**Background**

Babies from about eight months are learning that a thing they can't see still exists. Nurseries and parents want an object permanence box for this. The child drops a ball into a hole in the top of a box and loses sight of it, and the ball rolls out into an open tray. It is used on the floor or a low table, indoors. It gets leaned on, picked up by any edge, chewed and wiped with a damp cloth.

**Goals**

- Three balls, each in its own colour.
- At least 6 mm of room all round a ball at the entry, so that an unsteady hand succeeds.
- Seen from the front, looking down at 50° or steeper, the ball's landing place doesn't show through the exit.
- Balls dropped one at a time come out unaided, wherever they enter. Balls that jam when dropped together can be freed by hand.
- The tray stops a rolling ball and holds all three on its floor.
- Every surface the balls run on can be wiped.

**Constraints**

- 20,000 a year.
- At most 340 mm long, 200 mm wide and 120 mm high, without the loose balls.
- Between 1.0 and 1.5 kg with the balls: heavy enough to stay put, light enough to carry.
- Pressing down on any edge of the top must not tip it.
- The top bears 109 N downward. Anything a hand can grip bears a 90 N pull.
- No ball passes the 44.5 mm small-ball gauge. Nothing that fits the 31.7 mm small-parts cylinder may come off.
- No sharp edges within reach.
- Coatings meet EN 71-3 and hold at most 90 ppm of lead.

## Design

The ball comes first, because everything else is sized around it. It may not pass a 44.5 mm ring, and wood shrinks as it dries, so I make it 46 mm. That leaves 1.5 mm, or 3% of the diameter. A solid beech ball of that size is 51 cm³ and weighs about 35 g.

The loads are a child leaning on the top (109 N), a 90 N pull on anything that can be gripped, and the small knock of a ball landing. None is large, so the harder question is where a ball could stop.

**Box, tray and one flat floor**

I put the box behind the tray on a single base. One option is to tilt the whole floor, so that box and tray share a slope. From the front rail to the back wall is 260 mm, which rises 37 mm at 8°. With the 65 mm of headroom I want at the back, a 12 mm base and a 9 mm roof, that comes to 123 mm, over the 120 mm limit. A flat tray with a ramp only inside the box needs 12 + 83 + 9 = 104 mm.

For the material I compare a moulded plastic shell with plywood panels. The same faces in 3 mm plastic come to about 500 cm³, or 0.5 kg. With the balls that is 0.6 kg, and it would need ballast to reach 1.0 kg. Birch plywood gives about 1,690 cm³, or 1.15 kg at 0.68 g/cm³. It also needs only routers and fixtures at 20,000 a year. I choose plywood: 12 mm for the base and sides, 9 mm for the roof, back wall and front rail, and 6 mm for the doorway panel and the chute walls.

**Hiding the ball**

The roof hole is 65 mm, which leaves 9.5 mm round a centred ball. Its centre is 74 mm behind the doorway panel's inner face. The doorway is an arch 68 mm wide and 64 mm high. A ball that drops against the front of the hole lands with its centre about 70 mm behind the panel's front face and 30 mm below the crown. The steepest line of sight that still touches it is about 41°. With the hole 20 mm further forward that would be about 52°, limited by the roof's front edge, and the ball would show as it lands.

**Where a ball could get stuck**

The sides stand 136 mm apart, so that the tray is roomy. That leaves a 34 mm shoulder on each side of the doorway. A ball rolling along a side wall has its centre 45 mm from the middle, 11 mm outside the jamb, and it would stop behind the panel. Widening the doorway well past 90 mm would cure that, but two balls could then arrive abreast. Instead I wall off the corners with two guides, running from the jambs to the back wall and splayed 4° each.

The chute is 68 mm wide at the doorway and 84.6 mm at the back. Two balls side by side need 92 mm, so they can't lie abreast. The hole's rim stays at least 6.5 mm inside the guides. The guides reach the roof. If they were under 37 mm high, a ball could hop up and rest on top of one.

The ramp could be a thin sheet on battens, but that leaves a hollow that drums and gathers dirt. I use a solid wedge glued flat on the base, which passes the blow straight down. It comes out of 18 mm plywood and uses 17.7 mm of it. At 9° it would need nearly 20 mm, so 8° is the steepest slope this sheet gives over the 119 mm from panel to back wall. From under the hole the ball descends 74 × tan 8° = 10.4 mm. A solid ball then leaves at √(10/7 × 9.81 × 0.0104) = 0.38 m/s. The ramp ends in a 1.2 mm nose and the doorway has no sill, so the ball only ever steps down.

**Stopping it in the tray**

The tray floor is 136 × 135 mm. Three balls in one row would need 138 mm, so they lie two and one. The front rail is 34 mm high and the tray sides 35 mm, both above the ball's centre at 23 mm, so a rolling ball can't climb out. A hand still reaches in easily.

**Joints that hide and hold**

Rail, doorway panel and back wall each have tongues glued into housings in the sides, which squares the frame. Sheet thickness varies by up to 0.3 mm, so every tongue is rebated to 5 mm for a 5.2 mm housing. The housings are 5.5 mm deep for 5 mm tongues, so the shoulders close first. Each side is glued to the base and held by three bought 3 × 30 mm countersunk screws, which reach 18.5 mm into the wall. Four bought 6 × 25 mm fluted dowels locate the roof, and the wall tops are glued to it as well.

**Making the pieces**

All panels are routed, sanded and varnished, except the doorway panel, which is painted. Glue faces stay bare. The router wants all of a side wall's housings on one face, with round ends, and inside corners that keep a cutter's radius. The ramp's slope is cut from below on a tilted fixture, so the rolling face keeps its veneer. The balls are turned on the end of a beech rod, parted off, drum sanded and painted.

**Order of assembly**

1. Lay one side down, glue the three cross panels into it, and add the other side.
2. Glue the dowels into the roof.
3. Glue the frame to the base and drive the screws from below.
4. Glue in the guides, then the ramp between them, while the top is still open. Clear any glue beads and roll a ball from each rear corner.
5. Glue on the roof.
6. Gauge the balls and pack one of each colour.

**Check against the brief**

- **Size:** met, 302 × 174 × 104 mm against 340 × 200 × 120 mm.
- **Mass:** met, about 1.27 kg with the balls, between 1.0 and 1.5 kg.
- **Balls:** met, three colours, and 46 mm against the 44.5 mm gauge.
- **Entry:** met, 9.5 mm all round against 6 mm.
- **Hidden landing:** met, 41° against 50° for a ball that falls straight down at the front of the hole.
- **Single balls return unaided:** to be tested. The chute has no shoulder, ledge or upward step.
- **Jams freed by hand:** to be tested. Balls dropped almost together, or released after the doorway was held shut, can still wedge against each other. Tipping the box backward can also leave a ball inside. I expect most jams under the hole, where a finger reaches them. This stays open: any jam that a finger can't free means less splay on the guides, which at 2° would still clear the hole's rim by 4 mm.
- **Tray:** met for a rolling ball, and it holds all three. A lively bounce out of the doorway is to be tested.
- **Wiping:** met, through hole and doorway; the varnished ramp ends 119 mm behind the doorway panel. Glue must close every chute seam, including the 0.4 mm vee at the guides' square ends.
- **Tipping:** met. The roof doesn't reach beyond the base. A push on its very edge lands 1.5 mm outside the base's flat underside: 109 × 1.5 = 164 N·mm, against 11.4 × 85 = 970 N·mm from the weight without balls.
- **109 N on the roof:** met by calculation. The longest overhang is the front lip, 20 mm ahead of the doorway panel: 109 × 20 / (40 × 9²/6) = 4 MPa, if 40 mm of width shares the load. The 41 mm strip ahead of the hole spans 74 mm between the guides and sees about the same. Birch plywood takes 30 MPa or more.
- **90 N pull:** met by calculation, and a pull test must confirm it. The rail sees 90 × 136/4 / (34 × 9²/6) = 6.7 MPa. The doorway's 19 mm crown sees 13 MPa, even without help from the roof. A tray side, pulled outward between rail and doorway panel, sees 90 × 135/4 / (35 × 12²/6) = 3.6 MPa. The dowels sit only 6 mm deep in the 9 mm roof, less than the usual two diameters. Their glue carries 90 / (4 × π × 6 × 6) = 0.2 MPa under an even pull. Levered about the far walls, a pull at a front corner could put 90 × 161/121 × 167/154 = 130 N on one dowel, or 1.1 MPa. Water-resistant PVA on wood holds several MPa, and the glued wall tops share the load.
- **Small parts:** to be tested with the pull. Screws and dowels are enclosed or sunk.
- **Edges:** met. Base, roof, sides and rail are rounded to 1.5 mm and the arch to 1 mm.
- **Coatings:** to be tested on the chosen varnish and paint.

design.py (build123d, millimetres) builds the pieces and their assembly, and ends with product, the parts list, where each made piece names the folder of its shop programs. Its other words: bodies: what moves as one, the first standing still; joins: how the copies of a body hold; joints: a tree, each at 0 in the pose drawn; after: joints that move first; loose: taken away before the rest moves; order: each copy with the way it comes from, and how far; show: about six seconds of the product at work; beside: lies by the product; carries: the load of its use; yearly: how many are made in a year; spec: the ratings, loads, sizes and flows of such a product; turn: leaves its place by turning.

FILE: design.py
"""Object permanence box: a ball dropped through the roof rolls out of the doorway into the tray."""

from math import asin, cos, degrees, radians, sin, sqrt, tan

from build123d import *


# Birch plywood, held to 0.3 in thickness, and its edges and joints
THICK, MEDIUM, THIN = 12, 9, 6
EDGE_R, EASE_R = 1.5, 1
TONGUE_T, TONGUE_L = 5, 5  # rebated to this thickness, so that the fit is the same on any sheet
GLUE_LINE, GLUE_ROOM = 0.1, 0.5  # beside a tongue, and beyond its tip so that the shoulder closes
SHOULDER_R = 3  # root of a stopped tongue

# Base and roof; every Y counts from the base's front edge
WIDTH, CORNER_R = 174, 6
LENGTH = 302
ROOF_Y = 135
HOLE_D, HOLE_Y = 65, 235

# Side walls; their heights count from the tray floor
INNER_WIDTH = 136
LEDGE = 6  # from the ends of base and roof
WALL_H, TRAY_H = 83, 35
NOSE_R, SWEEP_R = 6, 60

# Cross panels
RAIL_Y, RAIL_H = 11, 34
TENON_H = 22
DOOR_Y, ARCH_W, ARCH_H = 155, 68, 64
BACK_Y = 280

# The chute: a solid ramp between two roof-high guides, too narrow for two balls abreast
SLOPE, RAMP_SHEET = 8, 18
RAMP_NOSE = 1.2  # the step down to the tray floor
SPLAY = 4
GUIDE_L, GUIDE_TONGUE = 118.7, 90

# Fluted dowels 6 x 25 and countersunk wood screws 3 x 30
DOWEL_D, DOWEL_L, DOWEL_CHAMFER, FLUTES, FLUTE_R = 6, 25, 1, 12, 0.4
DOWEL_YS = (175, 265)
ROOF_BORE, WALL_BORE = 6, 21  # the dowels are driven home in the roof, of which a third stays over them
SCREW_D, SCREW_L, SCREW_HEAD_D, SCREW_TIP = 3, 30, 6, 3.6
SCREW_YS = (30, 145, 260)
CLEARANCE_D, SINK_D, PILOT_D, PILOT_DEPTH = 3.4, 7, 2.1, 21  # seats for the 3 mm countersunk wood screw

BALL_D, BALL_PITCH, BALL_X, BALL_Y = 46, 48, -7.5, -27

PANEL_W = INNER_WIDTH + 2 * TONGUE_L
HOUSING_W, HOUSING_DEPTH = TONGUE_T + 2 * GLUE_LINE, TONGUE_L + GLUE_ROOM
WALL_X = (INNER_WIDTH + THICK) / 2
ROOF_Z = THICK + WALL_H
TRAY_Y, RAMP_Y = RAIL_Y + MEDIUM, DOOR_Y + THIN
RAMP_L = (BACK_Y - RAMP_Y) / cos(radians(SLOPE))
SCREW_SUNK = (SINK_D - SCREW_HEAD_D) / 2
SCREWS = [(x, y) for x in (-WALL_X, WALL_X) for y in SCREW_YS]
DOWELS = [(x, y) for x in (-WALL_X, WALL_X) for y in DOWEL_YS]
FROM_EDGE = (Align.CENTER, Align.MIN)


def on_ramp(along, above=0):
    """Y and height over the tray floor of a point up the slope from the ramp's nose, and above its face."""
    c, s = cos(radians(SLOPE)), sin(radians(SLOPE))
    return RAMP_Y + along * c - above * s, along * s + (RAMP_NOSE + above) * c


def chute_x(y):
    """Half the width between the guides."""
    return ARCH_W / 2 + (y - RAMP_Y) * tan(radians(SPLAY))


GUIDE_Y = (RAMP_Y + BACK_Y + THIN * sin(radians(SPLAY))) / 2
GUIDE_PLACES = [Pos(-chute_x(GUIDE_Y), GUIDE_Y) * Rot(0, 0, 180 + SPLAY), Pos(chute_x(GUIDE_Y), GUIDE_Y) * Rot(0, 0, -SPLAY)]

# The housings in a side wall and in the base, by the ends of their centre lines
WALL_HOUSINGS = {
    "front rail": [(TRAY_Y - TONGUE_T / 2, z) for z in (0, TENON_H + SHOULDER_R)],
    "doorway panel": [(RAMP_Y - TONGUE_T / 2, z) for z in (0, WALL_H)],
    "back wall": [(BACK_Y + TONGUE_T / 2, z) for z in (0, WALL_H)],
}
BASE_HOUSINGS = [[(place * Pos(TONGUE_T / 2, way * (GUIDE_TONGUE / 2 + SHOULDER_R))).position for way in (-1, 1)] for place in GUIDE_PLACES]


def make_base():
    with BuildPart() as base:
        with BuildSketch():
            RectangleRounded(WIDTH, LENGTH, CORNER_R, align=FROM_EDGE)
        extrude(amount=THICK)
        fillet(base.edges().filter_by(Plane.XY), EDGE_R)
        with BuildSketch(Plane.XY.offset(THICK)):
            for start, end in BASE_HOUSINGS:
                SlotCenterPoint((start + end) / 2, end, HOUSING_W)
        extrude(amount=-HOUSING_DEPTH, mode=Mode.SUBTRACT)
        with Locations(*[Location((x, y, 0), (180, 0, 0)) for x, y in SCREWS]):
            CounterSinkHole(CLEARANCE_D / 2, SINK_D / 2, counter_sink_angle=90)
    return base.part


def make_roof():
    with BuildPart() as roof:
        with BuildSketch():
            with Locations((0, ROOF_Y)):
                RectangleRounded(WIDTH, LENGTH - ROOF_Y, CORNER_R, align=FROM_EDGE)
            with Locations((0, HOLE_Y)):
                Circle(HOLE_D / 2, mode=Mode.SUBTRACT)
        extrude(amount=MEDIUM)
        fillet(roof.edges().filter_by(Plane.XY), EDGE_R)
        with Locations(*DOWELS):
            Hole(DOWEL_D / 2, ROOF_BORE)
    return roof.part


def free_inside(point):
    """Whether an edge of a side wall's inner face is rounded: not where it meets the roof, the tray floor or a panel."""
    return point.Y < RAIL_Y or (TRAY_H - NOSE_R < point.Z < WALL_H - 1 and not DOOR_Y < point.Y < BACK_Y + MEDIUM)


def make_right_side():
    """The inner face lies on x = 0."""
    sweep_top = ROOF_Y + LEDGE
    sweep_foot = sweep_top - sqrt(SWEEP_R**2 - (SWEEP_R - WALL_H + TRAY_H) ** 2)
    rear = LENGTH - LEDGE
    with BuildPart() as side:
        with BuildSketch(Plane.YZ) as outline:
            with BuildLine():
                Polyline((sweep_foot, TRAY_H), (LEDGE, TRAY_H), (LEDGE, 0), (rear, 0), (rear, WALL_H), (sweep_top, WALL_H))
                RadiusArc((sweep_top, WALL_H), (sweep_foot, TRAY_H), SWEEP_R)
            make_face()
            fillet(outline.vertices().sort_by_distance((LEDGE, TRAY_H))[0], NOSE_R)
        extrude(amount=THICK)
        with BuildSketch(Plane.YZ):
            for start, end in WALL_HOUSINGS.values():
                SlotCenterPoint((Vector(start) + Vector(end)) / 2, end, HOUSING_W)
        extrude(amount=HOUSING_DEPTH, mode=Mode.SUBTRACT)
        inner, *_, outer = side.edges().filter_by(Plane.YZ).group_by(Axis.X)
        fillet([edge for edge in inner if free_inside(edge.center())] + outer.filter_by_position(Axis.Z, 0, WALL_H - 1), EDGE_R)
        with Locations(*[(THICK / 2, y, WALL_H) for y in DOWEL_YS]):
            Hole(DOWEL_D / 2, WALL_BORE)
        with Locations(*[(THICK / 2, y, 0) for y in SCREW_YS]):
            Hole(PILOT_D / 2, PILOT_DEPTH)
    return side.part


def make_left_side():
    return mirror(make_right_side(), Plane.YZ)


def tongue_tips(panel):
    """The edge that leads each tongue of a cross panel into its housing."""
    upright = panel.edges().filter_by(Axis.Z).group_by(Axis.X)
    return [end.sort_by(Axis.Y)[0] for end in (upright[0], upright[-1])]


def make_doorway_panel():
    """Like each cross panel, it has its inner face and its tongues on y = 0, and its shoulders on the outer face."""
    with BuildPart() as panel:
        for width, thickness in (INNER_WIDTH, THIN), (PANEL_W, TONGUE_T):
            with BuildSketch(Plane.XZ):
                Rectangle(width, WALL_H, align=FROM_EDGE)
                SlotOverall(2 * ARCH_H, ARCH_W, rotation=90, mode=Mode.SUBTRACT)
            extrude(amount=thickness)
        fillet(panel.edges().filter_by(GeomType.CIRCLE), EASE_R)  # runs on down the jambs
        fillet(tongue_tips(panel), EASE_R)
    return panel.part


def make_back_wall():
    with BuildPart() as back:
        for width, thickness in (INNER_WIDTH, MEDIUM), (PANEL_W, TONGUE_T):
            with BuildSketch(Plane.XZ):
                Rectangle(width, WALL_H, align=FROM_EDGE)
            extrude(amount=thickness)
        fillet(tongue_tips(back), EASE_R)
    return back.part


def make_front_rail():
    with BuildPart() as rail:
        with BuildSketch(Plane.XZ):
            Rectangle(INNER_WIDTH, RAIL_H, align=FROM_EDGE)
        extrude(amount=MEDIUM)
        with BuildSketch(Plane.XZ) as outline:  # stopped tongues
            Rectangle(INNER_WIDTH, RAIL_H, align=FROM_EDGE)
            Rectangle(PANEL_W, TENON_H, align=FROM_EDGE)
            fillet(outline.vertices().group_by(Axis.Y)[1].sort_by(Axis.X)[1:3], SHOULDER_R)
        extrude(amount=TONGUE_T)
        fillet(rail.edges().filter_by(Axis.X).group_by(Axis.Z)[-1] + rail.edges().filter_by(Axis.Z).group_by(Axis.Y)[0], EDGE_R)
        fillet(tongue_tips(rail), EASE_R)
    return rail.part


def ramp_outline():
    nose, rear = chute_x(RAMP_Y) - GLUE_LINE, chute_x(BACK_Y) - GLUE_LINE
    with BuildSketch() as outline:
        Polygon((-nose, 0), (nose, 0), (rear, RAMP_L), (-rear, RAMP_L), align=None)
    return outline.sketch


def make_ramp():
    """A wedge with no hollow under it. The rolling face, which keeps its veneer, lies on z = 0, the nose on y = 0."""
    underside = Plane(Pos(0, 0, -RAMP_NOSE) * Rot(-SLOPE, 0, 0))
    with BuildPart() as ramp:
        extrude(ramp_outline(), amount=-RAMP_SHEET)
        split(bisect_by=underside, keep=Keep.TOP)  # lies flat on the base
        split(bisect_by=Plane((0, RAMP_L, 0), z_dir=underside.y_dir), keep=Keep.BOTTOM)  # closes on the back wall
        fillet(ramp.edges().filter_by(Axis.X).sort_by_distance((0, 0, 0))[0], EASE_R)
    return ramp.part


def make_ball_guide():
    """One wall of the chute, with its inner face on x = 0 and a stopped tongue into the base"""
    with BuildPart() as guide:
        with BuildSketch(Plane.YZ):
            Rectangle(GUIDE_L, WALL_H, align=FROM_EDGE)
        extrude(amount=THIN)
        with BuildSketch(Plane.YZ) as outline:
            Rectangle(GUIDE_L, WALL_H, align=FROM_EDGE)
            Rectangle(GUIDE_TONGUE, 2 * TONGUE_L)
            fillet(outline.vertices().group_by(Axis.Y)[1].sort_by(Axis.X)[1:3], SHOULDER_R)
        extrude(amount=TONGUE_T)
        fillet(guide.edges().group_by(Axis.Z)[0].sort_by(Axis.X)[-1], EASE_R)
    return guide.part


def make_ball():
    with BuildPart() as ball:
        Sphere(BALL_D / 2)
    return ball.part


def make_dowel():
    with BuildPart() as dowel:
        Cylinder(DOWEL_D / 2, DOWEL_L)
        chamfer(dowel.edges().filter_by(GeomType.CIRCLE), DOWEL_CHAMFER)
        with PolarLocations(DOWEL_D / 2, FLUTES, start_angle=180 / FLUTES):
            Cylinder(FLUTE_R, DOWEL_L, mode=Mode.SUBTRACT)
    return dowel.part


def make_screw():
    r, head_r = SCREW_D / 2, SCREW_HEAD_D / 2
    with BuildPart() as screw:
        with BuildSketch(Plane.XZ):
            Polygon((0, 0), (0, -SCREW_L), (0.1, -SCREW_L), (r, SCREW_TIP - SCREW_L), (r, r - head_r), (head_r, 0), align=None)
        revolve()
    return screw.part


if __name__ == "__main__":
    ball, guide, dowel, screw = make_ball(), make_ball_guide(), make_dowel(), make_screw()
    tray_floor = Pos(0, 0, THICK)
    assembly = Compound(children=[
        Location() * make_base(),  # Base-1
        tray_floor * Pos(-INNER_WIDTH / 2, 0, 0) * make_left_side(),  # Left side-1
        tray_floor * Pos(INNER_WIDTH / 2, 0, 0) * make_right_side(),  # Right side-1
        tray_floor * Pos(0, TRAY_Y, 0) * make_front_rail(),  # Front rail-1
        tray_floor * Pos(0, RAMP_Y, 0) * make_doorway_panel(),  # Doorway panel-1
        tray_floor * Pos(0, BACK_Y, 0) * Rot(0, 0, 180) * make_back_wall(),  # Back wall-1
        tray_floor * Pos(0, *on_ramp(0)) * Rot(SLOPE, 0, 0) * make_ramp(),  # Ramp-1
        *[tray_floor * place * guide for place in GUIDE_PLACES],  # Ball guide
        Pos(0, 0, ROOF_Z) * make_roof(),  # Roof-1
        *[Pos(x, y, ROOF_Z + ROOF_BORE - DOWEL_L / 2) * dowel for x, y in DOWELS],  # Dowel
        *[Pos(x, y, SCREW_SUNK) * Rot(180, 0, 0) * screw for x, y in SCREWS],  # Screw
        Pos(BALL_X - BALL_PITCH, BALL_Y, BALL_D / 2) * ball,  # Orange ball-1
        Pos(BALL_X, BALL_Y, BALL_D / 2) * ball,  # Blue ball-1
        Pos(BALL_X + BALL_PITCH, BALL_Y, BALL_D / 2) * ball,  # Tan ball-1
    ])

SIDES = ["Left side-1", "Right side-1"]
TALL_PANELS = ["Back wall-1", "Doorway panel-1"]
PANELS = TALL_PANELS + ["Front rail-1"]
GUIDES = ["Ball guide-1", "Ball guide-2"]
DOWEL_COPIES = [f"Dowel-{n + 1}" for n in range(len(DOWELS))]
PALE = ["Left side", "Right side", "Front rail", "Back wall", "Ramp", "Ball guide", "Roof"]

SWING_R = 5000
CARRY_Z, AIR = 140, 0.2
LAND_Y, LAND_H = on_ramp(HOLE_Y - RAMP_Y, BALL_D / 2 + AIR)
EXIT_Y, EXIT_H = on_ramp(0, BALL_D / 2 + AIR)
STOP_Y = TRAY_Y + BALL_D / 2 + AIR
PLAY = [
    (BALL_Y, CARRY_Z, 0.7),
    (LAND_Y, CARRY_Z, 1.1),
    (LAND_Y, THICK + LAND_H, 0.4),
    (EXIT_Y, THICK + EXIT_H, 0.9),
    (STOP_Y, THICK + BALL_D / 2 + AIR, 1.2),
    (STOP_Y, CARRY_Z, 0.7),
    (BALL_Y, CARRY_Z, 0.4),
    (BALL_Y, BALL_D / 2, 0.6),
]


def ball_at(y, z):
    swing = asin((y - BALL_Y) / SWING_R)
    return {"play.turn": degrees(swing), "play.slide": z - BALL_D / 2 - SWING_R * (1 - cos(swing))}


product = {
    "name": "Object permanence box with tray and three balls",
    "yearly": 20000,
    "pieces": {
        "Base": {"folder": "base", "material": "plywood", "finish": "#ecb872 varnish"},  # only the top face is honey-coloured
        **{name: {"folder": name.lower().replace(" ", "_"), "material": "plywood", "finish": "plywood"} for name in PALE},  # under clear varnish
        "Doorway panel": {"folder": "doorway_panel", "material": "plywood", "finish": "#e2ab58 paint"},
        "Orange ball": {"folder": "ball", "material": "beech", "finish": "#f57a1c paint"},
        "Blue ball": {"folder": "ball", "material": "beech", "finish": "#c3dce8 paint"},
        "Tan ball": {"folder": "ball", "material": "beech", "finish": "#efc58a paint"},
        "Dowel": {"bought": "wood dowel 6 x 25, beech, fluted", "material": "beech", "finish": "beech", "grams": 0.47},
        "Screw": {"bought": "WOOD 3x30"},
    },
    "bodies": {"box": ["Base-1"], "ball": ["Blue ball-1"]},
    "joins": [  # water-resistant PVA on bare wood; it also seals every seam of the chute
        *[[panel, side, "glue"] for panel in PANELS for side in SIDES],
        *[[piece, "Base-1", "glue"] for piece in SIDES + PANELS + GUIDES + ["Ramp-1"]],
        *[[guide, panel, "glue"] for guide in GUIDES for panel in TALL_PANELS],
        *[["Ramp-1", piece, "glue"] for piece in GUIDES + ["Back wall-1"]],
        *[[dowel, SIDES[n // len(DOWEL_YS)], "glue"] for n, dowel in enumerate(DOWEL_COPIES)],
        *[[piece, "Roof-1", "glue"] for piece in SIDES + TALL_PANELS + GUIDES + DOWEL_COPIES],
    ],
    "joints": [
        {"name": "play", "type": "turn-slide", "on": "box", "moves": "ball", "loose": True,
         "at": [BALL_X, BALL_Y, BALL_D / 2 + SWING_R], "axis": [0, 0, 1], "about": [1, 0, 0],
         "range": {"slide": [0, CARRY_Z - BALL_D / 2], "turn": [0, ball_at(HOLE_Y, CARRY_Z)["play.turn"]]},
         "after": {"play.slide": CARRY_Z - BALL_D / 2}},
    ],
    "beside": ["Orange ball-1", "Tan ball-1"],
    "order": [
        {"group": "walls", "steps": [
            {"put": ["Left side-1"]},
            {"put": PANELS, "from": [1, 0, 0], "travel": 30},
            {"put": ["Right side-1"], "from": [1, 0, 0], "travel": 30},
        ]},
        {"group": "top", "steps": [{"put": ["Roof-1"]}, {"put": DOWEL_COPIES, "from": [0, 0, -1], "travel": 30}]},
        {"put": ["Base-1"]},
        {"put": ["@walls"], "from": [0, 0, 1], "travel": 30},
        {"put": [f"Screw-{n + 1}" for n in range(len(SCREWS))], "from": [0, 0, -1], "travel": 40},
        {"put": GUIDES, "from": [0, 0, 1], "travel": 100},
        {"put": ["Ramp-1"], "from": [0, 0, 1], "travel": 100},
        {"put": ["@top"], "from": [0, 0, 1], "travel": 30},
        {"put": ["Orange ball-1", "Blue ball-1", "Tan ball-1"], "from": [0, 0, 1], "travel": 120},
    ],
    "show": [{"move": ball_at(y, z), "seconds": seconds} for y, z, seconds in PLAY],
    "carries": [{"on": ["Roof-1"], "newtons": 109}],
    "spec": {
        "size": [LENGTH - BALL_Y + BALL_D / 2, WIDTH, ROOF_Z + MEDIUM],
        "grams": 1270,
        "loads": [  # the toy test's 90 N on all that a hand reaches
            {"on": copy, "newtons": 90, "way": way}
            for copy, way in [("Roof-1", [0, 0, 1]), ("Front rail-1", [0, -1, 0]), ("Doorway panel-1", [0, -1, 0]),
                              ("Back wall-1", [0, 1, 0]), ("Ramp-1", [0, 0, -1]), *zip(SIDES + GUIDES, 2 * [[-1, 0, 0], [1, 0, 0]])]
        ],
    },
}
